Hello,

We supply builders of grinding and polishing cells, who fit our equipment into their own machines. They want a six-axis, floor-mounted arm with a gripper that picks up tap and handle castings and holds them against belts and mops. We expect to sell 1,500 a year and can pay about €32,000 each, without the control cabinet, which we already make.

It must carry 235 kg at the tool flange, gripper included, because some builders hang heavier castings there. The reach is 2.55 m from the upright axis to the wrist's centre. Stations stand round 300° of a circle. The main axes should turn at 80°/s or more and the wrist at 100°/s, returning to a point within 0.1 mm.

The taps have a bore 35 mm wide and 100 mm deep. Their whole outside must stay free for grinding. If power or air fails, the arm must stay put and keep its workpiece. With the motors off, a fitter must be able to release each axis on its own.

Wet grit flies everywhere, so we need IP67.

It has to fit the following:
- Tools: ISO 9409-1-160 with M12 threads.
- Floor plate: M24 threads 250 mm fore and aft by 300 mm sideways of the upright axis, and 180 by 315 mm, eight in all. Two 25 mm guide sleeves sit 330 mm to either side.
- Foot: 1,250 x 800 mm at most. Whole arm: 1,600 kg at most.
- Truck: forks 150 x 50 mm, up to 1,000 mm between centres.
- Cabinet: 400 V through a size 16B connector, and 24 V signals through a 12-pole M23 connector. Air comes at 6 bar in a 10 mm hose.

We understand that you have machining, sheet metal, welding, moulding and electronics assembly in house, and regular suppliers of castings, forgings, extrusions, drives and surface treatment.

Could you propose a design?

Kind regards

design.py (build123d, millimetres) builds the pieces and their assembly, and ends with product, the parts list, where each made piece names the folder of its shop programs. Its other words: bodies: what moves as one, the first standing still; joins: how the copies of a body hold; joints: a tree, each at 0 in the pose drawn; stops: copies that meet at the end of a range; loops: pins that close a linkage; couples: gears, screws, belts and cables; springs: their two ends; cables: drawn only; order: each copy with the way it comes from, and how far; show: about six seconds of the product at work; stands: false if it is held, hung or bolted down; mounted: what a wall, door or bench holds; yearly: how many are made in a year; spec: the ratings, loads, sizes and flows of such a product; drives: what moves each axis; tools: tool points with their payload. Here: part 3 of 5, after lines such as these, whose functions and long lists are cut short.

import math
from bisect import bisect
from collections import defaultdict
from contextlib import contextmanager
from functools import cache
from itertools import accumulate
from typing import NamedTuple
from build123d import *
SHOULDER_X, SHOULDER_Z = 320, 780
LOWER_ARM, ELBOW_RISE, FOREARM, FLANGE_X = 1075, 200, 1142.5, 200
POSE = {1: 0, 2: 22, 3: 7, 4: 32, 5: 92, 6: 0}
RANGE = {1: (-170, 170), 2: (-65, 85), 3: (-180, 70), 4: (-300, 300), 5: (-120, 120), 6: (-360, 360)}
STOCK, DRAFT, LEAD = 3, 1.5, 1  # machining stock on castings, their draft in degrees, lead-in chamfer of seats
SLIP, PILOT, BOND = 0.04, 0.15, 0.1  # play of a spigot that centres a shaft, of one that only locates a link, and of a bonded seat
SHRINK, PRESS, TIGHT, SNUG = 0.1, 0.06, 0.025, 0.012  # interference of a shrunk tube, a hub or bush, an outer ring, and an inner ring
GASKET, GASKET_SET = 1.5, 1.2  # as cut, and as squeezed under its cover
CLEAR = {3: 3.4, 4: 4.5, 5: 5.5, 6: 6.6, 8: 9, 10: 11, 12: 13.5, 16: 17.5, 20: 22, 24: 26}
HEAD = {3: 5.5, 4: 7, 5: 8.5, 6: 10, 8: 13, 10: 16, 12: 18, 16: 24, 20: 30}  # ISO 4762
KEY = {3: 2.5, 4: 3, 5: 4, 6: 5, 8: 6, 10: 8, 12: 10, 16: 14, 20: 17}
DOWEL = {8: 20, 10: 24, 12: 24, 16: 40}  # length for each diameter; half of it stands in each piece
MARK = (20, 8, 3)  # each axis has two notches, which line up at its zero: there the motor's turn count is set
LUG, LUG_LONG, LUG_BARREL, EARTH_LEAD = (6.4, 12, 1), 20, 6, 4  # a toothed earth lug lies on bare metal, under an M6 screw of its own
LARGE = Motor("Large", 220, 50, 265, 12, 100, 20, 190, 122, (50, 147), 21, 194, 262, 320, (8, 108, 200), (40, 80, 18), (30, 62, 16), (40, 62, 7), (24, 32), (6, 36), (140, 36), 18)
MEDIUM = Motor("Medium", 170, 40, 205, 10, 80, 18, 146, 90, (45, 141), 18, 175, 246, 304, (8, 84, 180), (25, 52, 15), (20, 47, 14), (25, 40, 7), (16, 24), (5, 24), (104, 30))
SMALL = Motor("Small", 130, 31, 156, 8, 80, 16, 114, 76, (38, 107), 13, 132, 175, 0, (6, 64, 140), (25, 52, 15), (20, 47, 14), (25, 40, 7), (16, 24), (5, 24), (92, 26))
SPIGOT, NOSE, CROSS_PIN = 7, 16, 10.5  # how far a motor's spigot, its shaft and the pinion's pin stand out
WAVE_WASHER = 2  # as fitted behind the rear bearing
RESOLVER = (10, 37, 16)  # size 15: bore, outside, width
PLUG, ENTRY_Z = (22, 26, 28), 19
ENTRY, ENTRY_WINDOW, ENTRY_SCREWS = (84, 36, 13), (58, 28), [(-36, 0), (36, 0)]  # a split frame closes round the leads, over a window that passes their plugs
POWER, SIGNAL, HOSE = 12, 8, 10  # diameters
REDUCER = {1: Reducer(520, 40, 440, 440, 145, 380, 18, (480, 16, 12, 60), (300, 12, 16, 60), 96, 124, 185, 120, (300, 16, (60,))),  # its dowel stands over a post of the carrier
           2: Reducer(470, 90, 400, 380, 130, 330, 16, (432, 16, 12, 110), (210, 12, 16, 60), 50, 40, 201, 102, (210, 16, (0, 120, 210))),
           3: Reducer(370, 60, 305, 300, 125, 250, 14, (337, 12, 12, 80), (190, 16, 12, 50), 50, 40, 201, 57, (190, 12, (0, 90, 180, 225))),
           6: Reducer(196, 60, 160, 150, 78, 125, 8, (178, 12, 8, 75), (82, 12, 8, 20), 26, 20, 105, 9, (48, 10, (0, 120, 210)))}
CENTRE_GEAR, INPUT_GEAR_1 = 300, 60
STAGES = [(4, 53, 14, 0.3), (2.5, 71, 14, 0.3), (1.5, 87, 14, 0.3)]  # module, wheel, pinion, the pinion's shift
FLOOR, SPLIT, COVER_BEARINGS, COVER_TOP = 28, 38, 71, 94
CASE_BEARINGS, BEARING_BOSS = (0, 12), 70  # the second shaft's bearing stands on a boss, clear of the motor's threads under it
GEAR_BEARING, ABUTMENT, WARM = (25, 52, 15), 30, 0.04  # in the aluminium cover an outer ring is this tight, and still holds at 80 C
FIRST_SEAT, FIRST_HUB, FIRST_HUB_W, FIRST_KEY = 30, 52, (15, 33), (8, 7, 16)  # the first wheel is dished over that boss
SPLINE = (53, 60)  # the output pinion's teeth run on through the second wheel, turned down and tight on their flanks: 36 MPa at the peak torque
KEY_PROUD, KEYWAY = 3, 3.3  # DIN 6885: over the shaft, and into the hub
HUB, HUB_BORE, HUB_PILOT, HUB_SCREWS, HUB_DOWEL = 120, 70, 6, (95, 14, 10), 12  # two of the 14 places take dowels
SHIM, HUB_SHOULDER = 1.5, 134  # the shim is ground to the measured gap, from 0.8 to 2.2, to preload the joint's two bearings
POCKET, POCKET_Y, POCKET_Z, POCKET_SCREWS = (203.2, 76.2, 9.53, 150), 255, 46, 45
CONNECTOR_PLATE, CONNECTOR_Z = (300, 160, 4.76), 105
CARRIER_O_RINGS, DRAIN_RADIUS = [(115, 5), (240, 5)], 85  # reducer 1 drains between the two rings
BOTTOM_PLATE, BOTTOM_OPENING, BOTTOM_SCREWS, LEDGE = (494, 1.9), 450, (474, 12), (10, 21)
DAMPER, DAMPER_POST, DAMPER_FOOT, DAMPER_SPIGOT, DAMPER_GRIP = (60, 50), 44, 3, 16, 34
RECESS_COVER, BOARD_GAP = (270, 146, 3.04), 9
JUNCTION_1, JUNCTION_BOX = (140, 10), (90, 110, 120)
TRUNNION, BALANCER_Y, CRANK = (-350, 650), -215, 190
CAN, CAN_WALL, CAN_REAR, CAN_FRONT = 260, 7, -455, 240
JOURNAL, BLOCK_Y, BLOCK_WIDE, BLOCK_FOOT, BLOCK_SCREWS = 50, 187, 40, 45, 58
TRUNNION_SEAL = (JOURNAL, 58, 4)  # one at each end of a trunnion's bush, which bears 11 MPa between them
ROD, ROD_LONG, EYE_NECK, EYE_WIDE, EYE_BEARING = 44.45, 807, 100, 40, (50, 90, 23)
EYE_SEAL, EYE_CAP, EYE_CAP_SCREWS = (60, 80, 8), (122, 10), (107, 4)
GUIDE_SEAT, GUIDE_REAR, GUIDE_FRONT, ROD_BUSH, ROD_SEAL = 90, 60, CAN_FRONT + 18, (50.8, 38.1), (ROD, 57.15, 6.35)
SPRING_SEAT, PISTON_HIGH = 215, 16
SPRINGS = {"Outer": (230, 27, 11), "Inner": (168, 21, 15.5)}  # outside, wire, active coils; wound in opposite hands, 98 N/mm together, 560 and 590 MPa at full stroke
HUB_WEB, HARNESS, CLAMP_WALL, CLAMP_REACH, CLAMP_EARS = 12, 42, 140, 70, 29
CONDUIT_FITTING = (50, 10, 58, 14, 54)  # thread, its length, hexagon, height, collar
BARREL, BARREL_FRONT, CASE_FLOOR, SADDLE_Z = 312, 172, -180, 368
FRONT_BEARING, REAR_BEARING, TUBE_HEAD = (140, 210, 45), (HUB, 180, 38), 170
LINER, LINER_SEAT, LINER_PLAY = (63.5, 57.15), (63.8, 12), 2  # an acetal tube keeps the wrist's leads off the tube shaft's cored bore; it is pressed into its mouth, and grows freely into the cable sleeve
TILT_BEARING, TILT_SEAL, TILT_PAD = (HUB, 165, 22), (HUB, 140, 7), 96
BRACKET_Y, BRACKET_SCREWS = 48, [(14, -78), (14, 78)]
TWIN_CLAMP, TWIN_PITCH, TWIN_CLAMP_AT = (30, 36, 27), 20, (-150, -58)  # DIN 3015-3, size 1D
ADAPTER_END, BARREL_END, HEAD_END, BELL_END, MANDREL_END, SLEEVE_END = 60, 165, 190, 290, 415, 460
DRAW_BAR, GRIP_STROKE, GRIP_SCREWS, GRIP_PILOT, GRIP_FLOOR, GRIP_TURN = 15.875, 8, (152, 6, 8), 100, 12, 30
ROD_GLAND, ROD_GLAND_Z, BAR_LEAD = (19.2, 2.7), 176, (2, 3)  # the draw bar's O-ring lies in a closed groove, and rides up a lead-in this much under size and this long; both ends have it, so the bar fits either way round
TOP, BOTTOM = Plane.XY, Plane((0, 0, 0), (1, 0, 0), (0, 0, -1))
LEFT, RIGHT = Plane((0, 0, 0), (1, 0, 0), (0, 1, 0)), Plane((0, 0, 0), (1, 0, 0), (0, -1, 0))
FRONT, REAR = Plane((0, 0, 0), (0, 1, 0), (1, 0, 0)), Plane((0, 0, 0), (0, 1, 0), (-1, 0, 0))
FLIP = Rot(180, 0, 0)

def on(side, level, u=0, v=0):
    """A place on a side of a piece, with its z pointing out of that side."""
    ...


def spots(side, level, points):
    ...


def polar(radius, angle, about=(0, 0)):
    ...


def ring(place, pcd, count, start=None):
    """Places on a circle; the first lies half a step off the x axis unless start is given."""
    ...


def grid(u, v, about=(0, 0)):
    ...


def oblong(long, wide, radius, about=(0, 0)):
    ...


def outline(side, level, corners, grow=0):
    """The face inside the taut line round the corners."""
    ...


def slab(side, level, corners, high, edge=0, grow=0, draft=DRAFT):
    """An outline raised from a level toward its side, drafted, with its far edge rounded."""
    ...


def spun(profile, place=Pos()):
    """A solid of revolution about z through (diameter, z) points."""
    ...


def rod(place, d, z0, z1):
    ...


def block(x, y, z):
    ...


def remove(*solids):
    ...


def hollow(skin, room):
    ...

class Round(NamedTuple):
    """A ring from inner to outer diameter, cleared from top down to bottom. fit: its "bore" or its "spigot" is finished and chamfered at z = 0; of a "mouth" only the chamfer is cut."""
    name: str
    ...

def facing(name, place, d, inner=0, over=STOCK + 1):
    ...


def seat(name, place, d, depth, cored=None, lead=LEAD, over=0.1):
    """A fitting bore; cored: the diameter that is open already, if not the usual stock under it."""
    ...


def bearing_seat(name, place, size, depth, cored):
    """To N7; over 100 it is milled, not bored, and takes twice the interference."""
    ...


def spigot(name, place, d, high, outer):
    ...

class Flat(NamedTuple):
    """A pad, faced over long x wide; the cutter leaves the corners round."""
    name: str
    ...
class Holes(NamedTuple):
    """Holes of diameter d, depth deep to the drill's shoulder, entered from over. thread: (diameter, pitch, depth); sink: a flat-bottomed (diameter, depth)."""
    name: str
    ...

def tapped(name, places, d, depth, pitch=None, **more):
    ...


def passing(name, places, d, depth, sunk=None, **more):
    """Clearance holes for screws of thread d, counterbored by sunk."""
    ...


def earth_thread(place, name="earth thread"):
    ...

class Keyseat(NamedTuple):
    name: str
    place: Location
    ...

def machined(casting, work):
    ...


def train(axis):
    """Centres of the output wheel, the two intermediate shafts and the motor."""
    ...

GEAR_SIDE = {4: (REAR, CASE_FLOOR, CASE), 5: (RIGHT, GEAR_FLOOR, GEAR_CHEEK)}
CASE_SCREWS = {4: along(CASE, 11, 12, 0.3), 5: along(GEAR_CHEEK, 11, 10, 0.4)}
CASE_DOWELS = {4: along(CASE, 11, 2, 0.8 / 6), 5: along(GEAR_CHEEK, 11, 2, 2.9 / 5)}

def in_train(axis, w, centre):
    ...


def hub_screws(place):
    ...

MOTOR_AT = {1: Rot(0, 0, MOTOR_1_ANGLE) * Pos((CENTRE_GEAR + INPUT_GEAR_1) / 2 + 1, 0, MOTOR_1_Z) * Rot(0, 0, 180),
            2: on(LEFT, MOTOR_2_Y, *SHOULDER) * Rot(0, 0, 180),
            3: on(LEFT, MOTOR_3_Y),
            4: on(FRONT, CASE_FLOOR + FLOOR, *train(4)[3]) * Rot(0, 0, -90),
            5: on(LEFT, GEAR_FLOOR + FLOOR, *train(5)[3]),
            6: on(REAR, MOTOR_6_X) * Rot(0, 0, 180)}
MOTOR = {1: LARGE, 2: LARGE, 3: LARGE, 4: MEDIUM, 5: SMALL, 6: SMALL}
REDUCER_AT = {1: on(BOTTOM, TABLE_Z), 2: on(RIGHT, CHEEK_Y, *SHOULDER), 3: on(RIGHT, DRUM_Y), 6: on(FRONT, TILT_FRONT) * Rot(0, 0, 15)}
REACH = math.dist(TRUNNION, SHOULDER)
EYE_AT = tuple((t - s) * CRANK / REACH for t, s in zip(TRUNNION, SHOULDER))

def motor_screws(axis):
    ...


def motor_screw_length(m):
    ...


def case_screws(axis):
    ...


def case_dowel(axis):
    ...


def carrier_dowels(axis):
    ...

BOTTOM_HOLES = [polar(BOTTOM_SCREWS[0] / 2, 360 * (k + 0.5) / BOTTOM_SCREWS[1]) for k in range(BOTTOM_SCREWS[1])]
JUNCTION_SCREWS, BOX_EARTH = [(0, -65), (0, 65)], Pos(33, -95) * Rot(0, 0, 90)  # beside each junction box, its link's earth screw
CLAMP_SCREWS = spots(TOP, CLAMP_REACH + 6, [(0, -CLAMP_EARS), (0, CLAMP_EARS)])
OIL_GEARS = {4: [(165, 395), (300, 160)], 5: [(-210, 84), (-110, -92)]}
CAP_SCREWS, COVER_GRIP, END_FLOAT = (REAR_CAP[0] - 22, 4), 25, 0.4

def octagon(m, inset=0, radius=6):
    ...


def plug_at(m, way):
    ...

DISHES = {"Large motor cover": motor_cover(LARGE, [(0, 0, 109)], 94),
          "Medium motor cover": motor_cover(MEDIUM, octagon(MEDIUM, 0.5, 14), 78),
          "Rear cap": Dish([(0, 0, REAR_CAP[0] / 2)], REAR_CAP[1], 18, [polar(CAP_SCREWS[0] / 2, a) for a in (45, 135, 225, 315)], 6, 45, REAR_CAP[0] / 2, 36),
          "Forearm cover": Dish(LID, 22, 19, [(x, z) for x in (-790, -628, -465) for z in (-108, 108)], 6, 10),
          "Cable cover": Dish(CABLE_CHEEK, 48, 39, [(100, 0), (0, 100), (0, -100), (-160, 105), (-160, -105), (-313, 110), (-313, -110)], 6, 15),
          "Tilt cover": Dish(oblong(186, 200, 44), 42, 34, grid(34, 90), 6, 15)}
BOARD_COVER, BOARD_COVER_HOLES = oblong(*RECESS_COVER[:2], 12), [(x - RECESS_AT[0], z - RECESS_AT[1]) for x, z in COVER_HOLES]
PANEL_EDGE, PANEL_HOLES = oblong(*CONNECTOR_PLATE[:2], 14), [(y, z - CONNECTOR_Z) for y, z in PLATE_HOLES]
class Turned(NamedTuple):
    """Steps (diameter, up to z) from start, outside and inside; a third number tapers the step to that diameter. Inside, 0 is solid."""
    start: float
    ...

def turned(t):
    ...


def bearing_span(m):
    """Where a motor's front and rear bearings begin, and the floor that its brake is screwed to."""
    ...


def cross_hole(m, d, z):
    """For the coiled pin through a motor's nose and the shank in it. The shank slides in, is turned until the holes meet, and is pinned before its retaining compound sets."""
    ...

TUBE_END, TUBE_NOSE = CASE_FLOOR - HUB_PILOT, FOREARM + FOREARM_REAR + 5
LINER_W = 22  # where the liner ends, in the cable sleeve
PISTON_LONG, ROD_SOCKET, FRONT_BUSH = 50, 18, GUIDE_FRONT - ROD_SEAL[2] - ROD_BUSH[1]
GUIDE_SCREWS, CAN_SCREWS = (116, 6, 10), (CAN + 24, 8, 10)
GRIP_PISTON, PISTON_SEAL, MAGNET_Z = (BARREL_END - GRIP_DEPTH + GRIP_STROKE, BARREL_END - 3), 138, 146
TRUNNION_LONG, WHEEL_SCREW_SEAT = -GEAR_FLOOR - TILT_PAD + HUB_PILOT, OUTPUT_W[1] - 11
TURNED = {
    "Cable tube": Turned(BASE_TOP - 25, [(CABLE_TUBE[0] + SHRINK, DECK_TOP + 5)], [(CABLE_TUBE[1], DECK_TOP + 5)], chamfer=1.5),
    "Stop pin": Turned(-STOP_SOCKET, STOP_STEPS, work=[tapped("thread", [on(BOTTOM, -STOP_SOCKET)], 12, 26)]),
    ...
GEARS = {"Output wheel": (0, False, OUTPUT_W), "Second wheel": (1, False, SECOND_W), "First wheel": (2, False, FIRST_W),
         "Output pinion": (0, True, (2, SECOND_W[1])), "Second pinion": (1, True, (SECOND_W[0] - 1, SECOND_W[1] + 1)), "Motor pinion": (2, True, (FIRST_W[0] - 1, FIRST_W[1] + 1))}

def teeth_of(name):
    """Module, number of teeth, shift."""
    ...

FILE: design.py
def tooth_gap(module, teeth, shift, thinned):
    """The gap between two involute teeth of 20 degrees, next to the tooth on the x axis."""
    pitch, angle = module * teeth / 2, math.radians(20)
    base, root, top = pitch * math.cos(angle), pitch - module * (1.25 - shift), pitch + module * (1.2 + shift)
    involute = lambda a: math.tan(a) - a
    half_tooth = (module * (math.pi / 2 + 2 * shift * math.tan(angle)) - thinned) / (2 * pitch) + involute(angle)
    half_gap = lambda r: math.degrees(math.pi / teeth - half_tooth + involute(math.acos(min(base / r, 1))))
    radii = [max(root, base) + (top - max(root, base)) * (k / 4) ** 1.5 for k in range(5)]
    flanks = [[polar(r, 180 / teeth + way * half_gap(r)) for r in radii] for way in (-1, 1)]
    floor = [polar(root, 180 / teeth + way * half_gap(root)) for way in (-1, 1)]
    edges = [Edge.make_spline([Vector(p) for p in flank]) for flank in flanks] + [Edge.make_three_point_arc(flanks[0][-1], polar(top, 180 / teeth), flanks[1][-1]), Edge.make_line(*floor)]
    gap = Face(Wire(edges + [Edge.make_line(a, flank[0]) for a, flank in zip(floor, flanks) if root < base]))
    return gap.fillet_2d(0.4 * module, gap.vertices().sort_by_distance((0, 0, 0))[:2]) if root < base - module / 4 else gap


def spline_hole():
    """The second wheel's broached bore: the output pinion's teeth, a little thinner, with room over their tips."""
    module, teeth, shift, thinned = teeth_of("Output pinion")
    gap = tooth_gap(module, teeth, shift, thinned + TIGHT)
    with BuildSketch() as hole:
        Circle(SPLINE[1] / 2 + 0.3)
        with PolarLocations(0, teeth):
            add(gap, mode=Mode.SUBTRACT)
        Circle(SPLINE[0] / 2 - 0.5)
    return hole.sketch.face()


def make_gear(name):
    module, teeth, shift, thinned = teeth_of(name)
    z0, z1 = GEARS[name][2]
    gap = Solid.extrude(Pos(0, 0, z0 - 0.5) * tooth_gap(module, teeth, shift, thinned), (0, 0, z1 - z0 + 1))
    with BuildPart() as part:
        add(turned(TURNED[name]))
        remove(*[Rot(0, 0, 360 * k / teeth) * gap for k in range(teeth)])
        if name == "First wheel":
            remove(block((0, FIRST_SEAT / 2 + KEYWAY), (-FIRST_KEY[0] / 2, FIRST_KEY[0] / 2), FIRST_HUB_W))
        if name == "Second wheel":
            extrude(Pos(0, 0, z0) * spline_hole(), z1 - z0, dir=(0, 0, 1), mode=Mode.SUBTRACT)
    return part.part


# ---------------------------------------------------------------- Motors: shields and housing
TIE_ANGLE = 28


def ties(m, side, level):
    return spots(side, level, [polar(m.tie[1], TIE_ANGLE + 90 * k) for k in range(4)])


def tie_head(m):
    """Where the tie screws' heads bear, sunk into the flange."""
    return m.tie[0] + 1


def brake_screws(m, level):
    return ring(on(TOP, level), m.brake[0] - 16, 3)


def lead_holes(m):
    """For the winding's and the brake's lead, under the power plug."""
    return polar(min(m.brake[0] / 2 + 5, m.stator / 2 - 8), m.plug_angle), polar(m.brake[0] / 2 - 7, m.plug_angle + 6)


def motor_earth(m):
    """On the rear shield, its lug toward the power plug."""
    return on(TOP, m.shield_end, -28, round(plug_at(m, 1)[1]) + 6)


def peg_at(m, way):
    u, v = plug_at(m, way)
    return u + 2, v - way * 9


@cache
def front_shield_casting(m):
    with BuildPart() as part:
        add(slab(BOTTOM, m.flange + STOCK, oblong(m.across, m.across, 14), m.flange + 2 * STOCK))
        add([slab(TOP, m.flange, [(0, 0, m.stator / 2 + STOCK)], 4 + STOCK), slab(BOTTOM, 0, [(0, 0, m.spigot / 2 + STOCK)], SPIGOT + STOCK)])
        remove(spun([(0, -12), (m.seal[1] - 11, -12), (m.seal[1] - 10, 8), (m.front_bearing[1] - 7, 8), (m.front_bearing[1] - 6, 40), (0, 40)]))
    return part.part


def front_shield_work(m):
    outer, back, face = round(m.across * 1.42), on(TOP, m.flange + 4), on(BOTTOM, -SPIGOT)
    return [facing("register end", back, m.stator + 10, m.front_bearing[1] - 12), spigot("housing face", back, m.stator - PILOT, 4, outer),
            bearing_seat("bearing seat", back, m.front_bearing, m.flange + 4 - bearing_span(m)[0], m.seal[1] - 14),
            Round("shaft hole", on(TOP, bearing_span(m)[0]), m.seal[1] - 5, 0, 0.1, -16),
            facing("spigot end", face, m.spigot + 10, m.seal[1] - 8), spigot("flange face", face, m.spigot - PILOT, SPIGOT, outer), seat("seal seat", face, m.seal[1], m.seal[2], m.seal[1] - 8),
            passing("mounting screws", ring(on(BOTTOM, 0), m.pcd, 4), m.bolt, m.flange), passing("tie screws", ties(m, BOTTOM, 0), m.tie[0], m.flange, tie_head(m))]


def make_front_shield(m):
    return machined(front_shield_casting(m), front_shield_work(m))


@cache
def rear_shield_casting(m):
    with BuildPart() as part:
        add(slab(TOP, m.housing_end - STOCK, octagon(m, -0.5), m.shield_end - m.housing_end + 2 * STOCK, draft=1))
        add(slab(BOTTOM, m.housing_end, [(0, 0, m.stator / 2 + 2)], 4 + STOCK))
        remove(slab(TOP, m.housing_end - 10, [(0, 0, max(m.stator / 2 - 6, m.brake[0] / 2 + 7))], bearing_span(m)[2] - STOCK - m.housing_end + 10))
    return part.part


def rear_shield_work(m):
    outer, floor, face, back = round(m.across * 1.2), on(BOTTOM, bearing_span(m)[2]), on(BOTTOM, m.housing_end - 4), on(TOP, m.shield_end)
    work = [facing("register end", face, m.stator + 8, m.stator - 20), spigot("housing face", face, m.stator - 2 - PILOT, 4, outer), facing("brake face", floor, m.brake[0] + 4),
            seat("bearing seat", floor, m.rear_bearing[1], m.rear_bearing[2] + 1 + WAVE_WASHER, 0), Round("relief under the inner ring", on(BOTTOM, m.shield_end - 7), m.rear_bearing[1] - 12, 0, 0.1, -1),
            tapped("tie threads", ties(m, BOTTOM, m.housing_end), m.tie[0], tie_head(m) + m.tie[2] - m.housing_end + 3),
            facing("cover face", back, outer), seat("resolver seat", back, RESOLVER[1] + SLIP, 4, 0, 0.5), Round("shaft hole", back * Pos(0, 0, -4), RESOLVER[1] - 4, 0, 0.1, -4),
            passing("brake screws", brake_screws(m, m.shield_end), 5, m.shield_end - bearing_span(m)[2]),
            *[Holes(f"{what} lead", [on(TOP, m.shield_end, *p)], d, m.shield_end - bearing_span(m)[2] + 4) for what, p, d in zip(("winding", "brake"), lead_holes(m), (8, 5.5))],
            Holes("plug pegs", [on(TOP, m.shield_end, *peg_at(m, way)) for way in (1, -1)], 5, 10, reamed=True), earth_thread(motor_earth(m))]
    if m.cover_end:
        work.append(tapped("cover threads", spots(TOP, m.shield_end, DISHES[f"{m.size} motor cover"].screws), 5, 12))
    if m is MEDIUM:
        work.append(tapped("lifting thread", [on(LEFT, m.across / 2 - 2, -28, m.shield_end - 11)], 8, 12, sink=(14, 0), over=2))
    return work


def make_rear_shield(m):
    return machined(rear_shield_casting(m), rear_shield_work(m))


def make_motor_housing(m):
    """A length of extrusion, bored for the stator and the rear shield."""
    with BuildPart() as part:
        with BuildSketch(Plane.XY.offset(m.flange)):
            add(outline(TOP, 0, octagon(m)))
            Circle(m.stator / 2 - 2, mode=Mode.SUBTRACT)
            with PolarLocations(m.tie[1], 4, TIE_ANGLE):
                Circle(CLEAR[m.tie[0]] / 2, mode=Mode.SUBTRACT)
        extrude(amount=m.housing_end - m.flange)
        remove(spun([(0, m.flange), *housing_bore(m).wall(inside=True), (0, m.housing_end)]))
    return part.part


def housing_bore(m):
    return Turned(m.flange, [(m.across, m.housing_end)], [(m.stator, m.stack[1]), (m.stator - 4, m.housing_end - 5), (m.stator - 2, m.housing_end)], chamfer=0.5)


# ---------------------------------------------------------------- Balancer castings and rod
SHOULDER_FACE = BLOCK_Y - BLOCK_WIDE / 2 - 0.4
JOURNAL_END = BLOCK_Y + BLOCK_WIDE / 2
CAN_HOLES = [polar(CAN_SCREWS[0] / 2, 360 * k / CAN_SCREWS[1]) for k in range(CAN_SCREWS[1])]
CAN_FLANGE = [(*p, 13) for p in CAN_HOLES]  # an octagon, with a screw in each corner

@cache
def balancer_housing_skin():
    with BuildPart() as part:
        can = spun([(0, CAN_REAR - STOCK), (CAN + 54, CAN_REAR - STOCK), (CAN + 54, CAN_REAR + 24), (CAN, CAN_REAR + 44), (CAN, CAN_FRONT - 14), (176, CAN_FRONT - 3), (170, CAN_FRONT + STOCK), (0, CAN_FRONT + STOCK)], on(FRONT, 0))
        add(can.fillet(20, can.edges().filter_by(GeomType.CIRCLE).filter_by_position(Axis.X, CAN_FRONT - 15, CAN_FRONT - 13)))
        extrude(outline(FRONT, 0, CAN_FLANGE), 2 * STOCK - CAN_REAR, both=True, mode=Mode.INTERSECT)
        add(spun([(0, -80), (CAN - 2, -80), (CAN + 6, -60), (CAN + 6, 60), (CAN - 2, 80), (0, 80)], on(FRONT, 0)))
        add([spun([(0, 110), (110, 110), (74, SHOULDER_FACE + STOCK - 1), (JOURNAL + 2 * STOCK, SHOULDER_FACE + STOCK), (JOURNAL + 2 * STOCK, JOURNAL_END + STOCK), (0, JOURNAL_END + STOCK)], on(side, 0))
             for side in (LEFT, RIGHT)])
    return part.part


def balancer_housing_room():
    bore = CAN - 2 * CAN_WALL
    return spun([(0, CAN_REAR - 100), (bore, CAN_REAR - 60), (bore, SPRING_SEAT - 7), (bore - 14, SPRING_SEAT), (GUIDE_SEAT - 6, SPRING_SEAT), (GUIDE_SEAT - 6, CAN_FRONT + 60), (0, CAN_FRONT + 75)], on(FRONT, 0))


@cache
def balancer_housing_casting():
    return hollow(balancer_housing_skin(), balancer_housing_room())


BALANCER_HOUSING_WORK = [
    facing("cover face", on(REAR, CAN_REAR), CAN + 58, CAN - 26), tapped("cover threads", spots(REAR, CAN_REAR, CAN_HOLES), CAN_SCREWS[2], 20),
    facing("guide face", on(FRONT, CAN_FRONT), 180, GUIDE_SEAT - 12), seat("guide seat", on(FRONT, CAN_FRONT), GUIDE_SEAT, CAN_FRONT - SPRING_SEAT + 1),
    tapped("guide threads", ring(on(FRONT, CAN_FRONT), *GUIDE_SCREWS[:2]), GUIDE_SCREWS[2], 15),
    *[f for side, way in ((LEFT, 1), (RIGHT, -1)) for f in (facing("trunnion end", on(side, way * JOURNAL_END), JOURNAL + 10),
                                                             spigot("trunnion", on(side, way * JOURNAL_END), JOURNAL - PILOT, JOURNAL_END - SHOULDER_FACE, 86))]]


def make_balancer_housing():
    return machined(balancer_housing_casting(), BALANCER_HOUSING_WORK)


@cache
def bearing_block_casting():
    """Bore along z, foot toward +x."""
    with BuildPart() as part:
        add(slab(BOTTOM, BLOCK_WIDE / 2 + STOCK, [(0, 0, 41), (26, 31, 8), (26, -31, 8)], BLOCK_WIDE + 2 * STOCK, draft=1))
        add(slab(BOTTOM, BLOCK_WIDE / 2 + STOCK, oblong(29, 2 * BLOCK_SCREWS + 36, 5, (BLOCK_FOOT - 11.5, 0)), BLOCK_WIDE + 2 * STOCK, draft=1))
        remove(spun([(0, -30), (48, -30), (50, 30), (0, 30)]))
    return part.part


BLOCK_WORK = [Flat("inner face", on(TOP, BLOCK_WIDE / 2, 4, 0), 104, 168), seat("inner seal seat", on(TOP, BLOCK_WIDE / 2), *TRUNNION_SEAL[1:], 44, LEAD / 2),
              seat("bush seat", on(TOP, BLOCK_WIDE / 2 - TRUNNION_SEAL[2]), 56, BLOCK_WIDE, 44, LEAD / 2),
              Flat("outer face", on(BOTTOM, -BLOCK_WIDE / 2, 4, 0), 104, 168), seat("outer seal seat", on(BOTTOM, -BLOCK_WIDE / 2), *TRUNNION_SEAL[1:], 44, LEAD / 2), Flat("foot", on(FRONT, BLOCK_FOOT), 168, 56, 5),
              passing("screws", spots(REAR, BLOCK_FOOT - 22, [(-BLOCK_SCREWS, 0), (BLOCK_SCREWS, 0)]), 16, 22, 0, over=5)]


def make_bearing_block():
    return machined(bearing_block_casting(), BLOCK_WORK)


@cache
def rod_eye_casting():
    """Bore along z, neck toward -x."""
    with BuildPart() as part:
        add([slab(side, 0, [(0, 0, 64)], EYE_WIDE / 2 + STOCK, 3, draft=2) for side in (TOP, BOTTOM)])
        add(spun([(0, 48), (38, 48), (62, 74), (62, EYE_NECK + STOCK), (0, EYE_NECK + STOCK)], on(REAR, 0)))
        remove(spun([(0, -30), (74, -30), (76, -EYE_BEARING[2] / 2 + STOCK), (84, -EYE_BEARING[2] / 2 + STOCK), (86, 30), (0, 30)]))
    return part.part


ROD_EYE_WORK = [facing("outer face", on(TOP, EYE_WIDE / 2), 130, 76, 9), bearing_seat("bearing seat", on(TOP, EYE_WIDE / 2), EYE_BEARING, (EYE_WIDE + EYE_BEARING[2]) / 2, 72),
                facing("inner face", on(BOTTOM, -EYE_WIDE / 2), 130, 70, 9), seat("seal seat", on(BOTTOM, -EYE_WIDE / 2), EYE_SEAL[1], EYE_SEAL[2] + 4, 70),
                tapped("cap threads", ring(on(TOP, EYE_WIDE / 2), *EYE_CAP_SCREWS), 6, 12), facing("neck", on(REAR, -EYE_NECK), 68), tapped("stud thread", [on(REAR, -EYE_NECK)], 24, 34)]


def make_rod_eye():
    return machined(rod_eye_casting(), ROD_EYE_WORK)


# ---------------------------------------------------------------- Sawn and laser-cut pieces
BARS = {"Balancer rod": (ROD, ROD_LONG, [tapped("piston thread", [on(BOTTOM, 0)], 20, 44), tapped("stud thread", [on(TOP, ROD_LONG)], 24, 44)]),
        "Draw bar": (DRAW_BAR, SLEEVE_END - GRIP_PISTON[1] + 6, [tapped("threads", [on(BOTTOM, 0), on(TOP, SLEEVE_END - GRIP_PISTON[1] + 6)], 8, 20)])}
LINER_LONG = TUBE_NOSE + LINER_SEAT[1] - LINER_PLAY - CASE_FLOOR + LINER_W


def make_bar(name):
    d, long, work = BARS[name]
    steps = [(d - BAR_LEAD[0], BAR_LEAD[1], d), (d, long - BAR_LEAD[1]), (d, long, d - BAR_LEAD[0])] if name == "Draw bar" else [(d, long)]
    return turned(Turned(0, steps, work=work, chamfer=0))


def make_liner():
    return make_ring(*LINER[::-1], LINER_LONG, 0)


POCKET_WORK = [Holes("driver holes", spots(FRONT, POCKET[0], [(y, 0) for y in (-POCKET_SCREWS, POCKET_SCREWS)]), 34, POCKET[2] + 2),
               passing("screws", spots(REAR, 0, [(y, 0) for y in (-POCKET_SCREWS, POCKET_SCREWS)]), 16, POCKET[2])]


def make_fork_pocket():
    wide, high, wall, long = POCKET
    with BuildPart() as part:
        with BuildSketch(Plane.XZ):
            with Locations((wide / 2, 0)):
                RectangleRounded(wide, high, 2 * wall)
                RectangleRounded(wide - 2 * wall, high - 2 * wall, wall, mode=Mode.SUBTRACT)
        extrude(amount=long / 2, both=True)
    return machined(part.part, POCKET_WORK)


class Plate(NamedTuple):
    corners: list
    thick: float
    holes: list  # (x, y, diameter)
    windows: list = ()  # outlines
    work: list = ()
    ticks: list = ()  # engraved, (from, to) each


POWER_SOCKET, SOCKET_HOLES = (-62, 0), grid(103 / 2, 32 / 2)  # bulkhead housing of size 16B
SIGNAL_SOCKET, AIR_INLET, DRAIN_OUTLET, EARTH_STUD = (55, 20), (105, 20), (105, -40), (45, -35)
SMB, SMB_AT = (104, 76), (-54, 0)
BRAKE_BOARD, BRAKE_BOARD_AT, BUTTONS = (100, 56), (56, 19), [(x, y) for x in (-30, 0, 30) for y in (-8, 22)]
BATTERY_AT, BATTERY_HOLES = (56, -30), [(-40, 0), (40, 0)]


def board_holes(size, about=(0, 0)):
    return grid(size[0] / 2 - 4.5, size[1] / 2 - 4.5, about)


def shifted(points, by):
    return [(x + by[0], y + by[1]) for x, y in points]


BOARD_POSTS, BATTERY_POSTS = board_holes(SMB, SMB_AT) + board_holes(BRAKE_BOARD, BRAKE_BOARD_AT), shifted(BATTERY_HOLES, BATTERY_AT)
STANDOFF = BOARD_GAP + 3
GUARD, WELL, GUARD_SCREWS = 4.76, 24, BOARD_COVER_HOLES[3::2]  # each brake release button lies 2.4 deep in a well of its own, wide enough for a gloved finger
BRACKET = 4.76
BRACKET_ENTRY = Pos(BRACKET_Y, 0, BRACKET) * Rot(0, 0, 90)
PLATES = {
    "Connector plate": Plate(PANEL_EDGE, CONNECTOR_PLATE[2], [(*p, CLEAR[6]) for p in PANEL_HOLES], [oblong(86, 36, 4, POWER_SOCKET)],
                             [tapped("power socket", spots(TOP, CONNECTOR_PLATE[2], shifted(SOCKET_HOLES, POWER_SOCKET)), 4, 7), tapped("signal socket", [on(TOP, CONNECTOR_PLATE[2], *SIGNAL_SOCKET)], 20, 8, 1.5),
                              tapped("air inlet and oil drain", spots(TOP, CONNECTOR_PLATE[2], [AIR_INLET, DRAIN_OUTLET]), 16, 8, 1.5), tapped("earth screw", [on(TOP, CONNECTOR_PLATE[2], *EARTH_STUD)], 6, 7)]),
    "Board cover": Plate(BOARD_COVER, RECESS_COVER[2], [(*p, CLEAR[6]) for p in BOARD_COVER_HOLES] + [(*p, 9) for p in shifted(BUTTONS, BRAKE_BOARD_AT)],
                         work=[Holes("standoffs", spots(TOP, RECESS_COVER[2], BOARD_POSTS + BATTERY_POSTS), 4.2, 5)]),
    "Button guard": Plate(oblong(140, 82, 8, (59, 32)), GUARD, [(*p, WELL) for p in shifted(BUTTONS, BRAKE_BOARD_AT)] + [(*p, CLEAR[6]) for p in GUARD_SCREWS]),
    "Lead bracket": Plate([*((*p, 8) for p in BRACKET_SCREWS), *((BRACKET_Y + 10, z, 10) for z in (-38, 38))], BRACKET, [(*p, CLEAR[5]) for p in BRACKET_SCREWS],
                          [oblong(*ENTRY_WINDOW[::-1], 4, (BRACKET_Y, 0))], [tapped("cable entry threads", [BRACKET_ENTRY * Pos(*p) for p in ENTRY_SCREWS], 5, 7)]),
    "Bottom plate": Plate([(0, 0, BOTTOM_PLATE[0] / 2)], BOTTOM_PLATE[1], [(*p, CLEAR[6]) for p in BOTTOM_HOLES]),
    "Preload shim": Plate([(0, 0, HUB_SHOULDER / 2)], SHIM, [(0, 0, HUB + 0.5)]),
    "Balancer cover": Plate(CAN_FLANGE, 12.7, [(*p, CLEAR[CAN_SCREWS[2]]) for p in CAN_HOLES], work=[tapped("vent and jack screw", [on(TOP, 12.7)], 16, 16, 1.5)]),
    "Calibration scale": Plate(oblong(62, 30, 3), 1.52, [(x, 0, CLEAR[4]) for x in (-22, 22)], ticks=[((x, 3 if x else -3), (x, 12)) for x in range(-12, 13, 4)]),
}


def make_plate(name):
    p = PLATES[name]
    with BuildPart() as part:
        with BuildSketch():
            add(outline(TOP, 0, p.corners))
            for x, y, d in p.holes:
                with Locations((x, y)):
                    Circle(d / 2, mode=Mode.SUBTRACT)
            for window in p.windows:
                add(outline(TOP, 0, window), mode=Mode.SUBTRACT)
        extrude(amount=p.thick)
        for (x, y0), (_, y1) in p.ticks:
            remove(block((x - 0.1, x + 0.1), (y0, y1), (p.thick - 0.3, p.thick + 1)))
    return machined(part.part, p.work)


def make_board(size):
    with BuildPart() as part:
        with BuildSketch():
            Rectangle(*size)
            with Locations(board_holes(size)):
                Circle(1.6, mode=Mode.SUBTRACT)
        extrude(amount=1.6)
    return part.part


SLEEVE = (DAMPER_POST - 0.5, DAMPER[0], DAMPER[1] - DAMPER_FOOT)


def make_damper_sleeve():
    return make_ring(*SLEEVE, 0)


def make_spring(name):
    outside, wire, _ = SPRINGS[name]
    return make_ring(outside - 2 * wire, outside, SPRING_LONG, 0)


# ---------------------------------------------------------------- Bought pieces, to their catalogue sizes
def make_ring(bore, outside, wide, chamfer=0.8, start=0):
    return turned(Turned(start, [(outside, start + wide)], [(bore, start + wide)], chamfer=chamfer))


def make_bearing(size, inner):
    bore, outside, wide = size
    race = bore + 0.32 * (outside - bore)
    return make_ring(bore, race, wide) if inner else make_ring(race + 0.1, outside, wide)


def make_seal(size):
    """A radial lip seal, its open side toward -z."""
    bore, outside, wide = size
    with BuildPart() as part:
        add(spun([(outside - 1.6, 0), (outside, 0.8), (outside, wide - 0.8), (outside - 1.6, wide), (bore + 2, wide), (bore, 2), (bore, 1), (bore + 4, 1), (bore + 6, wide - 2), (outside - 4, wide - 2), (outside - 4, 0)]))
    return part.part


def make_o_ring(bore, cord):
    with BuildPart() as part:
        Torus((bore + cord) / 2, cord / 2)
    return part.part


def make_screw(d, long):
    with BuildPart() as part:
        add(spun([(0, -long), (d - 1.2, -long), (d, 0.6 - long), (d, 0), (HEAD[d], 0), (HEAD[d], 0.9 * d), (HEAD[d] * 0.88, d), (0, d)]))
        with BuildSketch(Plane.XY.offset(d)):
            RegularPolygon(KEY[d] / 2, 6, major_radius=False)
        extrude(amount=-0.55 * d, mode=Mode.SUBTRACT)
    return part.part


def make_pin(d, long):
    return turned(Turned(0, [(d, long)], chamfer=d / 10))


def make_key():
    wide, high, long = FIRST_KEY
    with BuildPart() as part:
        with BuildSketch(Plane.YZ.offset(FIRST_SEAT / 2 + KEY_PROUD - high)):
            SlotOverall(long, wide, rotation=90)
        extrude(amount=high)
    return part.part


def make_fitting(thread, long, hexagon, high, collar=0, bore=0):
    """A gland, hose fitting, socket or plug: thread below z = 0, hexagon above, then a round collar."""
    with BuildPart() as part:
        with BuildSketch():
            RegularPolygon(hexagon / 2, 6, major_radius=False)
        extrude(amount=5)
        add(rod(Pos(), thread, -long, 0))
        if collar:
            add(turned(Turned(5, [(collar, high)], chamfer=2)))
        if bore:
            remove(rod(Pos(), bore, -long, high))
    return part.part


def make_oil_plug(d, long, head):
    with BuildPart() as part:
        add(turned(Turned(-long, [(d, 0), (head, 4)])))
        with BuildSketch(Plane.XY.offset(4)):
            RegularPolygon(d / 4, 6, major_radius=False)
        extrude(amount=-7, mode=Mode.SUBTRACT)
    return part.part


def make_nut(d, across, high):
    with BuildPart() as part:
        with BuildSketch():
            RegularPolygon(across / 2, 6, major_radius=False)
            Circle(d / 2, mode=Mode.SUBTRACT)
        extrude(amount=high)
    return part.part


def make_lug():
    """A ring terminal, its barrel toward +x; the ring's teeth are left plain"""
    hole, outside, thick = LUG
    with BuildPart() as part:
        add([slab(TOP, 0, [(0, 0, outside / 2), (outside, 0, 2)], thick, draft=0), rod(on(FRONT, 0, 0, LUG_BARREL / 2), LUG_BARREL - 0.4, outside / 2 + 3, LUG_LONG)])
        remove(rod(Pos(), hole, 0, thick))
    return part.part


def make_wave_washer(m):
    """A plain ring of its fitted height; free it is twice as high"""
    return make_ring(m.rear_bearing[1] - 10, m.rear_bearing[1] - 0.5, WAVE_WASHER, 0)


def make_stator(m):
    (z0, z1), inner, outer = m.stack, m.rotor + 2, m.stator - BOND
    with BuildPart() as part:
        add(turned(Turned(z0 - m.winding, [(outer - 14, z0), (outer, z1), (outer - 14, z1 + m.winding)], [(inner + 6, z0), (inner, z1), (inner + 6, z1 + m.winding)], chamfer=1)))
    return part.part


def make_rotor(m):
    return make_ring(m.front_bearing[0] + 4, m.rotor, m.stack[1] - m.stack[0], start=m.stack[0])


def make_brake(m, disc):
    """Spring-set brake, its back at z = 0: the magnet body, or the friction disc on its hub."""
    (d, long), shaft = m.brake, m.rear_bearing[0] + 4
    with BuildPart() as part:
        if disc:
            add(turned(Turned(-long + 1, [(shaft + 10, -long + 4), (d - 30, -long + 9), (shaft + 10, -4)], [(shaft, -4)], chamfer=0.5)))
        else:
            add(make_ring(shaft + 11, d, long, start=-long))
            remove(rod(Pos(), d - 28, -long + 3.8, -long + 9.2), *[rod(p, 5, -13, 0) for p in brake_screws(m, 0)])
    return part.part


def make_plug():
    """A keyed plug in its socket, its foot at the origin."""
    with BuildPart() as part:
        Box(*PLUG, align=(Align.CENTER, Align.CENTER, Align.MIN))
        chamfer(part.edges().filter_by(Axis.Z).group_by(Axis.X)[0], 3)
        with Locations((0, 0, PLUG[2])):
            Box(10, 8, 2, align=(Align.CENTER, Align.CENTER, Align.MIN))
    return part.part


def make_motor_plug(way):
    with BuildPart() as part:
        add(make_plug())
        add(rod(Pos(2, -way * 9), 5 + SHRINK, -7, 0))
    return part.part


def cranks(axis):
    return [polar(crank_radius(axis), 120 * k) for k in range(3)]


def crank_radius(axis):
    return round(REDUCER[axis].carrier * (0.33 if axis == 1 else 0.29))


def make_reducer(axis, which):
    """The parts of a two-stage cycloidal reducer, with dowel holes and zero mark to order."""
    r = REDUCER[axis]
    d, b, z = r.carrier, r.race, lambda share: round(share * r.out, 1)
    posts, pin = [polar(crank_radius(axis), 60 + 120 * k) for k in range(3)], round(d / 32)
    with BuildPart() as part:
        if which == "case":
            add(turned(Turned(-round(0.12 * r.out), [(r.spigot - SLIP, 0), (r.outside, r.flange), (r.waist, z(0.9))], [(d + 2 * b, z(0.2)), (d + b, z(0.58)), (d + 2 * b, z(0.9))], chamfer=1.5)))
            add([rod(p, pin, z(0.22), z(0.56)) for p in ring(Pos(), d + b, 20)])
            remove(*[rod(p, CLEAR[r.case_screws[2]], 0, r.flange) for p in ring(Pos(), *r.case_screws[:2])], rod(Pos(r.case_screws[0] / 2, 0), r.case_screws[2], 0, DOWEL[r.case_screws[2]] / 2 + 2))
            mark = Rot(0, 0, 75) * on(FRONT, r.outside / 2, 0, r.flange - 4) if axis == 6 else on(FRONT, r.waist / 2, 0, z(0.9) - 4)
            remove(*Keyseat("zero mark", mark, *MARK).solids())
            if axis == 6:  # the sockets of two flush plugs
                remove(*[rod(Rot(0, 0, angle) * on(FRONT, r.outside / 2, 0, r.flange - 10), 9, -4, 1) for angle in (-30, 30)])
        elif which == "carrier":
            add([turned(Turned(0, [(d + b, z(0.03)), (d, z(0.2))])), turned(Turned(z(0.58), [(d, z(0.75)), (d + b, z(0.78)), (d, r.out)], chamfer=1.2))])
            add([rod(Pos(*p), 0.17 * d, z(0.1), z(0.6)) for p in posts])
            remove(*[rod(Pos(*p), 0.1 * d, -1, z(0.66)) for p in cranks(axis)], rod(Pos(), r.bore, -1, r.out if axis == 1 else z(0.6)))
            remove(*[rod(p, r.out_screws[2], z(0.72), r.out) for p in ring(Pos(), *r.out_screws[:2])])
            pcd, dowel, angles = r.dowels
            remove(*[rod(Pos(*polar(pcd / 2, angle)), dowel, r.out - DOWEL[dowel] / 2 - 2, r.out) for angle in angles])
            if axis == 1:
                remove(rod(Pos(), 110.1, -1, 18.1), rod(Pos(), 118.1, 5.9, 12.1), rod(Pos(-DRAIN_RADIUS, 0), 10, z(0.58), r.out))
        elif which == "bearing":
            add(make_ring(d + 0.1, d + 2 * b, z(0.17) - 0.2, start=0.1))
        elif which == "disc":
            add(rod(Pos(), d + b - pin - 1, 0, z(0.16)))
            remove(*[rod(p, 2 * pin, 0, r.out) for p in ring(Pos(), d + b, 19)], *[rod(Pos(*p), 0.19 * d, 0, r.out) for p in posts],
                   *[rod(Pos(*p), 0.15 * d, 0, r.out) for p in cranks(axis)], rod(Pos(), r.bore + 4, 0, r.out))
        else:
            add(turned(Turned(-z(0.13), [(2 * crank_radius(axis) - r.sun - 1, -z(0.02)), (0.1 * d, z(0.21)), (0.15 * d, z(0.57)), (0.1 * d, z(0.66))], chamfer=0.3)))
    return part.part


def make_centre_gear():
    r = REDUCER[1]
    return turned(Turned(-41, [(CENTRE_GEAR, -23), (r.sun, -0.1), (110, 6), (118, 12), (110, 18)], [(r.bore, 18)], chamfer=0.3))


def make_input_gear(axis):
    """In its motor's coordinates. It comes with the reducer, its shank ground and drilled to order."""
    m, r = MOTOR[axis], REDUCER[axis]
    far = abs((MOTOR_AT[axis].inverse() * REDUCER_AT[axis]).position.Z)
    end, wide, d = (far - 22, 20, INPUT_GEAR_1 + 1) if axis == 1 else (far - 1, round(0.13 * r.out), r.sun)
    return turned(Turned(-end, [(d, wide - end), (min(d - 1, m.nose_bore[0] + 8), -NOSE), (m.nose_bore[0] - SLIP / 2, m.nose_bore[1] - NOSE)],
                         work=[cross_hole(m, m.nose_bore[0], -CROSS_PIN)], chamfer=0.3))


def make_junction_box(high, conduit):
    with BuildPart() as part:
        add(slab(TOP, 0, oblong(*JUNCTION_BOX[:2], 8), high - 8, draft=0))
        add(slab(TOP, high - 8, oblong(*JUNCTION_BOX[:2], 8), 8, 3, grow=1, draft=0))
        add(slab(TOP, 0, oblong(30, 150, 8), 4, draft=0))
        remove(*[rod(Pos(*p), CLEAR[8], 0, 4) for p in JUNCTION_SCREWS], rod(conduit, CONDUIT_FITTING[0], -CONDUIT_FITTING[1] - 3, 0))
    return part.part


def make_valve_block():
    with BuildPart() as part:
        add([slab(TOP, 0, oblong(30, 150, 8), 4, draft=0), slab(TOP, 0, oblong(92, 108, 4), 34, draft=0)])
        with Locations((-23, 0, 34), (23, 0, 34)):
            Box(36, 100, 34, align=(Align.CENTER, Align.CENTER, Align.MIN))
        with Locations((-23, 32, 68), (23, 32, 68)):
            Cylinder(14, 26, align=(Align.CENTER, Align.CENTER, Align.MIN))
        remove(*[rod(Pos(*p), CLEAR[8], 0, 4) for p in JUNCTION_SCREWS])
    return part.part


def make_regulator():
    """On a stud at the origin; the filter bowl hangs toward -y."""
    with BuildPart() as part:
        add([rod(Pos(), 8, -10, 0), rod(Pos(), 18, 0, 24), slab(TOP, 24, oblong(46, 46, 5), 42, draft=0)])
        add([rod(on(RIGHT, 0, 0, 45), 30, 0, 44), rod(on(LEFT, 0, 0, 45), 30, 0, 46)])
        remove(rod(Pos(), 10, 56, 66), rod(on(RIGHT, 0, 0, 45), 24, 34, 44))
    return part.part


def make_gauge():
    return turned(Turned(-9, [(10, 0), (14, 4), (50, 24)], chamfer=1.5))


def make_filter_bowl():
    return turned(Turned(-9, [(24, 0), (38, 62), (38, 72, 22), (10, 80)]))


def make_side_unit(long):
    """A unit that hangs on one screw behind the gripper's head; radial along x."""
    with BuildPart() as part:
        add(slab(BOTTOM, 0, oblong(34, 48, 8, (2, 0)), long, 3, draft=0))
        remove(rod(Pos(), 8, -18, 0))
    return part.part


def make_harness_clamp(cap):
    """The half on the post, whose tapped foot is at z = 0, or its cap; the harness passes along x."""
    across = on(FRONT, 0, 0, CLAMP_REACH)
    with BuildPart() as part:
        add([rod(Pos(), 22, 0, CLAMP_REACH), rod(across, HARNESS + 6, -12, 12), slab(TOP, CLAMP_REACH - 10, oblong(20, 2 * CLAMP_EARS + 10, 5), 16, draft=0)])
        remove(rod(across, HARNESS, -12, 12), rod(Pos(), 8, 0, 20), *[rod(p, CLEAR[5] if cap else 5, -16, 0) for p in CLAMP_SCREWS])
        split(bisect_by=Plane.XY.offset(CLAMP_REACH), keep=Keep.TOP if cap else Keep.BOTTOM)
    return part.part


def make_cable_entry(leads):
    """Its two halves, slit grommets and face seal are drawn as one"""
    with BuildPart() as part:
        add(slab(TOP, 0, oblong(*ENTRY[:2], 5), ENTRY[2], 1, draft=0))
        remove(*[rod(Pos(x, 0), d, 0, ENTRY[2]) for x, d in leads], *[rod(Pos(*p), CLEAR[5], 0, ENTRY[2]) for p in ENTRY_SCREWS])
    return part.part


def make_twin_clamp():
    """Its two halves and cover plate are drawn as one; the leads pass along x"""
    long, wide, high = TWIN_CLAMP
    with BuildPart() as part:
        add(slab(TOP, 0, oblong(long, wide, 4), high, 1, draft=0))
        remove(rod(Pos(), CLEAR[6], 0, high), *[rod(on(FRONT, 0, way * TWIN_PITCH / 2, high / 2), SIGNAL, -long, long) for way in (-1, 1)])
    return part.part


def make_power_socket():
    with BuildPart() as part:
        add([slab(TOP, 0, oblong(113, 43, 5), 4, draft=0), slab(TOP, 4, oblong(93, 43, 6), 25, draft=0), slab(BOTTOM, 0, oblong(78, 33, 3), 22, draft=0)])
        remove(*[rod(Pos(*p), CLEAR[4], 0, 4) for p in SOCKET_HOLES], slab(TOP, 14, oblong(80, 35, 3), 15, draft=0))
    return part.part


def make_battery():
    with BuildPart() as part:
        add([slab(TOP, 0, oblong(92, 20, 4), 2, draft=0), slab(TOP, 0, oblong(66, 38, 6), 34, 5, draft=0)])
        remove(*[rod(Pos(*p), CLEAR[3], 0, 2) for p in BATTERY_HOLES])
    return part.part


def make_standoff():
    """Blind, so that no hole passes the cover's gasket."""
    return turned(Turned(0, [(4.2 + PRESS, STANDOFF)], [(0, 3), (3, STANDOFF)], chamfer=0))


def make_grommet(hole, thick, leads):
    """leads: (x, y, diameter) each."""
    with BuildPart() as part:
        add(make_ring(0, hole + 2, thick, 1.5))
        remove(*[rod(Pos(x, y), d, 0, thick) for x, y, d in leads])
    return part.part


def make_boot():
    """Seals a hole of the board cover, over a switch's stem."""
    under = -RECESS_COVER[2]
    return turned(Turned(under - 0.8, [(10.5, under), (9, 0), (12, 0.8), (9, 2.4)], [(7.4, 1.6), (0, 2.4)], chamfer=0.2))


def reducer_seal(axis):
    r = REDUCER[axis]
    return r.carrier, r.carrier + 2 * r.race, round(0.09 * r.out)


BEARINGS = {"Large front bearing": (LARGE.front_bearing, "ball bearing 6208-2Z 40x80x18", 370), "Large rear bearing": (LARGE.rear_bearing, "ball bearing 6206-2Z 30x62x16", 200),
            "Small front bearing": (SMALL.front_bearing, "ball bearing 6205-2Z 25x52x15", 130), "Small rear bearing": (SMALL.rear_bearing, "ball bearing 6204-2Z 20x47x14", 110),
            "Gear bearing": (GEAR_BEARING, "cylindrical roller bearing NJ 205 25x52x15", 140), "Eye bearing": (EYE_BEARING, "spherical roller bearing 22210 50x90x23", 630),
            "Front tube bearing": (FRONT_BEARING, "tapered roller bearing 32028 140x210x45", 5200), "Rear tube bearing": (REAR_BEARING, "tapered roller bearing 32024 120x180x38", 3300),
            "Tilt bearing": (TILT_BEARING, "angular contact ball bearing 71924 120x165x22", 1150)}  # size, name, grams


BASE = Rot(0, 0, -90)
FRAME = BASE * Rot(0, 0, POSE[1])
ARM = FRAME * Pos(SHOULDER_X, 0, SHOULDER_Z) * Rot(0, POSE[2], 0)
HOUSING = ARM * Pos(0, 0, LOWER_ARM) * Rot(0, POSE[3], 0)
WRIST = HOUSING * Pos(FOREARM, 0, ELBOW_RISE) * Rot(POSE[4], 0, 0)
TILT = WRIST * Rot(0, POSE[5], 0)
TOOL = TILT * on(FRONT, FLANGE_X) * Rot(0, 0, POSE[6])
EYE = (FRAME.inverse() * ARM * Pos(EYE_AT[0], 0, EYE_AT[1])).position
EYE_X = math.dist(TRUNNION, (EYE.X, EYE.Z))
BALANCER = FRAME * Pos(TRUNNION[0], BALANCER_Y, TRUNNION[1]) * Rot(0, -math.degrees(math.atan2(EYE.Z - TRUNNION[1], EYE.X - TRUNNION[0])), 0)
ROD_REAR = EYE_X - EYE_NECK - ROD_LONG
PISTON_X = ROD_REAR + ROD_SOCKET - PISTON_LONG
SPRING_LONG = round(SPRING_SEAT - PISTON_X - PISTON_HIGH, 2)
DRAWN_OUT = EYE_X - (REACH - CRANK)
LINK = {"base": BASE, "frame": FRAME, "lower arm": ARM, "arm housing": HOUSING, "forearm": WRIST, "tilt housing": TILT, "flange": TOOL, "balancer": BALANCER}

# ---------------------------------------------------------------- Where each copy sits, in the order of assembly
PLACES, BODIES, JOINS, JOINTS, COUPLES, ORDER = defaultdict(list), defaultdict(list), [], [], [], []
SCREWS, MOTOR_PARTS, REDUCER_PARTS, benches = {}, {}, {}, [ORDER]


def point(place, x=0, y=0, z=0):
    return [round(v, 3) for v in (place * Pos(x, y, z)).position]


def way(place, x=0, y=0, z=1):
    return [round(v, 6) for v in ((place * Pos(x, y, z)).position - place.position).normalized()]


def copy(piece, link, place):
    PLACES[piece].append(place)
    name = f"{piece}-{len(PLACES[piece])}"
    if link:
        BODIES[link].append(name)
    return name


def step(names, toward=None, travel=0, **more):
    benches[-1].append({"put": names, **({"from": toward, "travel": travel} if toward else {}), **more})


def put(piece, link, place, travel=0, toward=None, pressed=None, bonded=None):
    """One copy in a step of its own. It comes along its z, from the other end if travel is negative, or from toward."""
    name = copy(piece, link, place)
    step([name], travel and (toward or way(place, z=travel)), abs(travel))
    JOINS.extend([name, other, how] for other, how in ((pressed, "press"), (bonded, "glue")) if other)
    return name


def put_all(piece, link, places, travel, pressed=None):
    """Copies that come the same way, in one step."""
    names = [copy(piece, link, place) for place in places]
    step(names, way(places[0], z=travel), abs(travel))
    JOINS.extend([name, pressed, "press"] for name in names if pressed)
    return names


def screws(link, frame, places, d, long, lift=0):
    SCREWS[name := f"Screw M{d}x{long}"] = (d, long)
    return put_all(name, link, [frame * place * Pos(0, 0, lift) for place in places], long + 2)


def dowels(link, frame, places, d, pressed):
    return put_all(f"Dowel {d}x{DOWEL[d]}", link, [frame * place * Pos(0, 0, -DOWEL[d] / 2) for place in places], DOWEL[d], pressed)


def bearing(piece, place, outer, inner, travel, housing=None, shaft=None):
    names = [copy(f"{piece} outer ring", outer, place), copy(f"{piece} inner ring", inner, place)]
    step(names, way(place, z=travel), abs(travel))
    JOINS.extend([name, seat_, "press"] for name, seat_ in zip(names, (housing, shaft)) if seat_)
    return names


@contextmanager
def bench(name, toward=None, travel=0, **more):
    """What is built aside and then put in as one."""
    benches.append(steps := [])
    yield
    benches.pop()
    benches[-1].append({"group": name, "steps": steps})
    step([f"@{name}"], toward, travel, **more)


def hinge(name, parent, moves, place, **more):
    JOINTS.append({"name": name, "type": "hinge", "on": parent, "moves": moves, "at": point(place), "axis": way(place), **more})


def main_axis(axis, parent, moves, place):
    hinge(f"axis {axis}", parent, moves, place, range=[end - POSE[axis] for end in RANGE[axis]])


def o_ring(link, place, d):
    """In the chamfer at the root of a spigot of diameter d."""
    return put(f"O-ring {d}x2", link, place * Pos(0, 0, -0.85), -8)


def fit_earth(link, place):
    put("Earth lug", link, place, 10)
    screws(link, place, [Pos()], 6, 12, LUG[2])


def fit_motor(axis, link, pinion_turn=0):
    """Builds a motor on the bench, with its pinion, and screws it to its pad."""
    m, at, rotor = MOTOR[axis], LINK[link] * MOTOR_AT[axis], f"rotor {axis}"
    front, rear, floor = bearing_span(m)
    small = "Large" if m is LARGE else "Small"
    hinge(rotor, link, rotor, at)
    with bench(f"motor {axis}", way(at), 280 if axis > 4 else 120):
        shaft = put(f"{m.size} motor shaft", rotor, turned_to := at * Rot(0, 0, -pinion_turn))
        magnets = put(f"{m.size} rotor", rotor, at, m.shield_end, pressed=shaft)
        rings = bearing(f"{small} front bearing", at * Pos(0, 0, front), link, rotor, -40, shaft=shaft)
        with bench(f"front shield {axis}", way(at, z=-1), 50):
            shield = put(f"{m.size} front shield", link, at)
            put(f"{small} motor seal", link, at * Pos(0, 0, -SPIGOT), -12, pressed=shield)
        JOINS.append([rings[0], shield, "press"])
        with bench(f"stator {axis}", way(at), m.shield_end + 20):
            housing = put(f"{m.size} motor housing", link, at)
            stator = put(f"{m.size} stator", link, at, -m.housing_end, bonded=housing)
        brake = [copy(f"{m.size} brake body", link, at * Pos(0, 0, floor)), copy(f"{m.size} brake disc", rotor, at * Pos(0, 0, floor))]
        step(brake, way(at), 90)
        JOINS.append([brake[1], shaft, "press"])
        rings = bearing(f"{small} rear bearing", at * Pos(0, 0, rear), link, rotor, 45, shaft=shaft)
        put(f"{small} wave washer", link, at * Pos(0, 0, rear + m.rear_bearing[2]), 30)
        back = put(f"{m.size} rear shield", link, at, 90)
        JOINS.append([rings[0], back, "press"])  # a push fit, in which the wave washer slides the ring until its balls bear
        screws(link, at, ties(m, BOTTOM, tie_head(m)), m.tie[0], m.tie[2])
        screws(link, at, brake_screws(m, m.shield_end), 5, 35)
        resolver = [copy("Resolver stator", link, at * Pos(0, 0, m.shield_end - 4)), copy("Resolver rotor", rotor, at * Pos(0, 0, m.shield_end - 4))]
        step(resolver, way(at), 25)
        JOINS.extend([[resolver[0], back, "glue"], [resolver[1], shaft, "press"]])
        for piece, side in (("Power plug", 1), ("Resolver plug", -1)):
            put(piece, link, at * Pos(*plug_at(m, side), m.shield_end), 35, pressed=back)
        fit_earth(link, at * motor_earth(m))
        if m.cover_end:
            fit_dish(f"{m.size} motor cover", link, at * Pos(0, 0, m.shield_end))
        if axis in REDUCER:
            pinion = put(f"Reducer {axis} input gear", rotor, at, -50, bonded=shaft)
        else:
            pinion = put("Motor pinion", rotor, at * Pos(0, 0, -FLOOR) * FLIP * Rot(0, 0, pinion_turn), 40, bonded=shaft)
        put("Spring pin {}x{}".format(*m.cross_pin), rotor, turned_to * on(FRONT, -m.cross_pin[1] / 2, 0, -CROSS_PIN), m.front_bearing[0] + 2, pressed=shaft)
        o_ring(link, at, m.spigot)
    screws(link, LINK[link], motor_screws(axis), m.bolt, motor_screw_length(m), m.flange)
    MOTOR_PARTS[axis] = {"stator": stator, "rotor": magnets, "pinion": pinion}


def fit_dish(name, link, at):
    d = DISHES[name]
    put(f"{name} gasket", link, at, d.high + 10)
    put(name, link, at := at * Pos(0, 0, GASKET_SET), d.high + 10)
    screws(link, at, spots(TOP, d.grip, d.screws), d.thread, 5 * round((d.grip + 9) / 5))
    if d.entry_x:
        put("Wrist cable entry" if name == "Rear cap" else "Motor cable entry", link, entry := at * on(FRONT, d.entry_x, 0, d.entry_z), 16)
        screws(link, entry, spots(TOP, ENTRY[2], ENTRY_SCREWS), 5, 20)

def fit_reducer(axis, fixed, moving):
    """fixed carries the case and the motor, moving the carrier."""
    r, at = REDUCER[axis], LINK[fixed] * REDUCER_AT[axis]
    z = lambda share: at * Pos(0, 0, round(share * r.out, 1))
    parts = [copy(f"Reducer {axis} case", fixed, at), copy(f"Reducer {axis} carrier", moving, carried := at * Rot(0, 0, CARRIER_TURN[axis])),
             *[copy(f"Reducer {axis} crank", moving, carried * Pos(*p)) for p in cranks(axis)],
             *[copy(f"Reducer {axis} disc", moving, z(share) * Rot(0, 0, CARRIER_TURN[axis])) for share in (0.22, 0.4)],
             *[copy(f"Reducer {axis} main bearing", fixed, z(share)) for share in (0.03, 0.58)]]
    if axis == 1:
        parts.append(copy("Reducer 1 centre gear", "centre gear", at))
    o_ring_at = at * Pos(0, 0, -0.85)
    put(f"O-ring {r.spigot}x2", fixed, o_ring_at, 10)
    with bench(f"reducer {axis} with its dowel", way(at), 80):
        step(parts)
        place, d = case_dowel(axis)
        dowels(fixed, LINK[fixed], [place * FLIP], d, f"Reducer {axis} case-1")
        if axis == 1:
            (place,), d = carrier_dowels(1)
            dowels(moving, LINK[moving], [place * FLIP], d, "Reducer 1 carrier-1")
    put(f"Reducer {axis} seal", fixed, z(0.8), 40, pressed=parts[0])
    screws(fixed, LINK[fixed], case_screws(axis), *r.case_screws[2:], r.flange)
    REDUCER_PARTS[axis] = parts


CARRIER_TURN = {1: 0, 2: -POSE[2], 3: POSE[3], 6: POSE[6] - 15}


def reducer_couple(axis, sign):
    COUPLES.append({"follows": f"rotor {axis}", "drive": f"axis {axis}", "ratio": sign * REDUCER[axis].ratio, "between": [MOTOR_PARTS[axis]["pinion"], REDUCER_PARTS[axis][2]], "unit": True})


def fit_train(axis, link, turning, wheel_at, long, case):
    """The output wheel, two intermediate shafts, cover and motor of axis 4 or 5, each gear turned into mesh with the one before."""
    frames = [LINK[link] * in_train(axis, 0, centre) for centre in train(axis)]
    x, y, _ = (frames[0].inverse() * wheel_at * Pos(1, 0, 0)).position
    turns = [math.degrees(math.atan2(y, x))]
    for (_, big, small, _), a, b in zip(STAGES, frames, frames[1:]):
        x, y, _ = (a.inverse() * b).position
        line = math.degrees(math.atan2(y, x))
        turns.append(line + 180 + 180 / small - (turns[-1] - line) * big / small)
    gears, drive = {}, f"axis {axis}"
    # An NJ bearing comes apart: its outer ring is pressed into case or cover with the rollers, its inner ring onto the shaft, and they slide together without force.
    lower = {k: frames[k] * Pos(0, 0, w - GEAR_BEARING[2]) for k, w in enumerate(CASE_BEARINGS, 1)}
    upper = {k: frames[k] * Pos(0, 0, COVER_BEARINGS) for k in lower}
    for place in lower.values():
        put("Gear bearing outer ring", link, place, 70, pressed=case)
    put("Preload shim", turning, wheel_at, 60)
    wheel = put("Output wheel", turning, wheel_at, 60)
    screws(turning, wheel_at, hub_screws(Pos(0, 0, WHEEL_SCREW_SEAT)), HUB_SCREWS[2], long)
    if axis == 4:
        put("Cable sleeve", turning, wheel_at, 60, pressed=wheel)
    into_mesh = way(frames[2], *(frames[2].inverse() * frames[1]).position)
    with bench(f"axis {axis} gear shafts", way(frames[0]), 110):  # the second wheel lies between the other shaft's wheel and upper ring, so both are lowered in mesh
        for k, pinion, big in ((2, "Second pinion", "First wheel"), (1, "Output pinion", "Second wheel")):
            shaft, at = f"axis {axis} shaft {k}", frames[k] * Rot(0, 0, turns[k])
            hinge(shaft, link, shaft, frames[k])
            with bench(shaft, k == 1 and into_mesh, 120):
                gears[pinion] = put(pinion, shaft, at)
                if big == "First wheel":
                    put("Parallel key", shaft, at * Pos(0, 0, sum(FIRST_HUB_W) / 2), 12, way(at, 1, 0, 0), pressed=gears[pinion])
                gears[big] = put(big, shaft, at, 50 if k == 1 else -50, pressed=gears[pinion])
                put("Gear bearing inner ring", shaft, lower[k], -25, pressed=gears[pinion])
                put("Gear bearing inner ring", shaft, upper[k], 25, pressed=gears[pinion])
    side, floor, _ = GEAR_SIDE[axis]
    dowels(link, LINK[link], spots(side, floor - SPLIT, CASE_DOWELS[axis]), 8, case)
    with bench(f"axis {axis} cover with its bearing rings", way(frames[0]), 80):
        cover = put(f"Axis {axis} cover", link, LINK[link])
        for place in upper.values():
            put("Gear bearing outer ring", link, place, -55, pressed=cover)
    screws(link, LINK[link], spots(side, floor - SPLIT - COVER_GRIP, CASE_SCREWS[axis]), 8, 40)
    put_all("Oil plug", link, [LINK[link] * p for p in spots(side, floor - COVER_TOP + 2, OIL_GEARS[axis])], 16)
    x, y, _ = ((LINK[link] * MOTOR_AT[axis] * FLIP).inverse() * frames[3] * Rot(0, 0, turns[3]) * Pos(1, 0, 0)).position
    fit_motor(axis, link, math.degrees(math.atan2(y, x)))
    ratios = [big / small for _, big, small, _ in STAGES]
    COUPLES.extend([{"follows": f"axis {axis} shaft 1", "drive": drive, "ratio": ratios[0], "between": [gears["Output pinion"], wheel]},
                    {"follows": f"axis {axis} shaft 2", "drive": f"axis {axis} shaft 1", "ratio": -ratios[1], "between": [gears["Second pinion"], gears["Second wheel"]]},
                    {"follows": f"rotor {axis}", "drive": f"axis {axis} shaft 2", "ratio": ratios[2], "between": [MOTOR_PARTS[axis]["pinion"], gears["First wheel"]]}])
    return cover
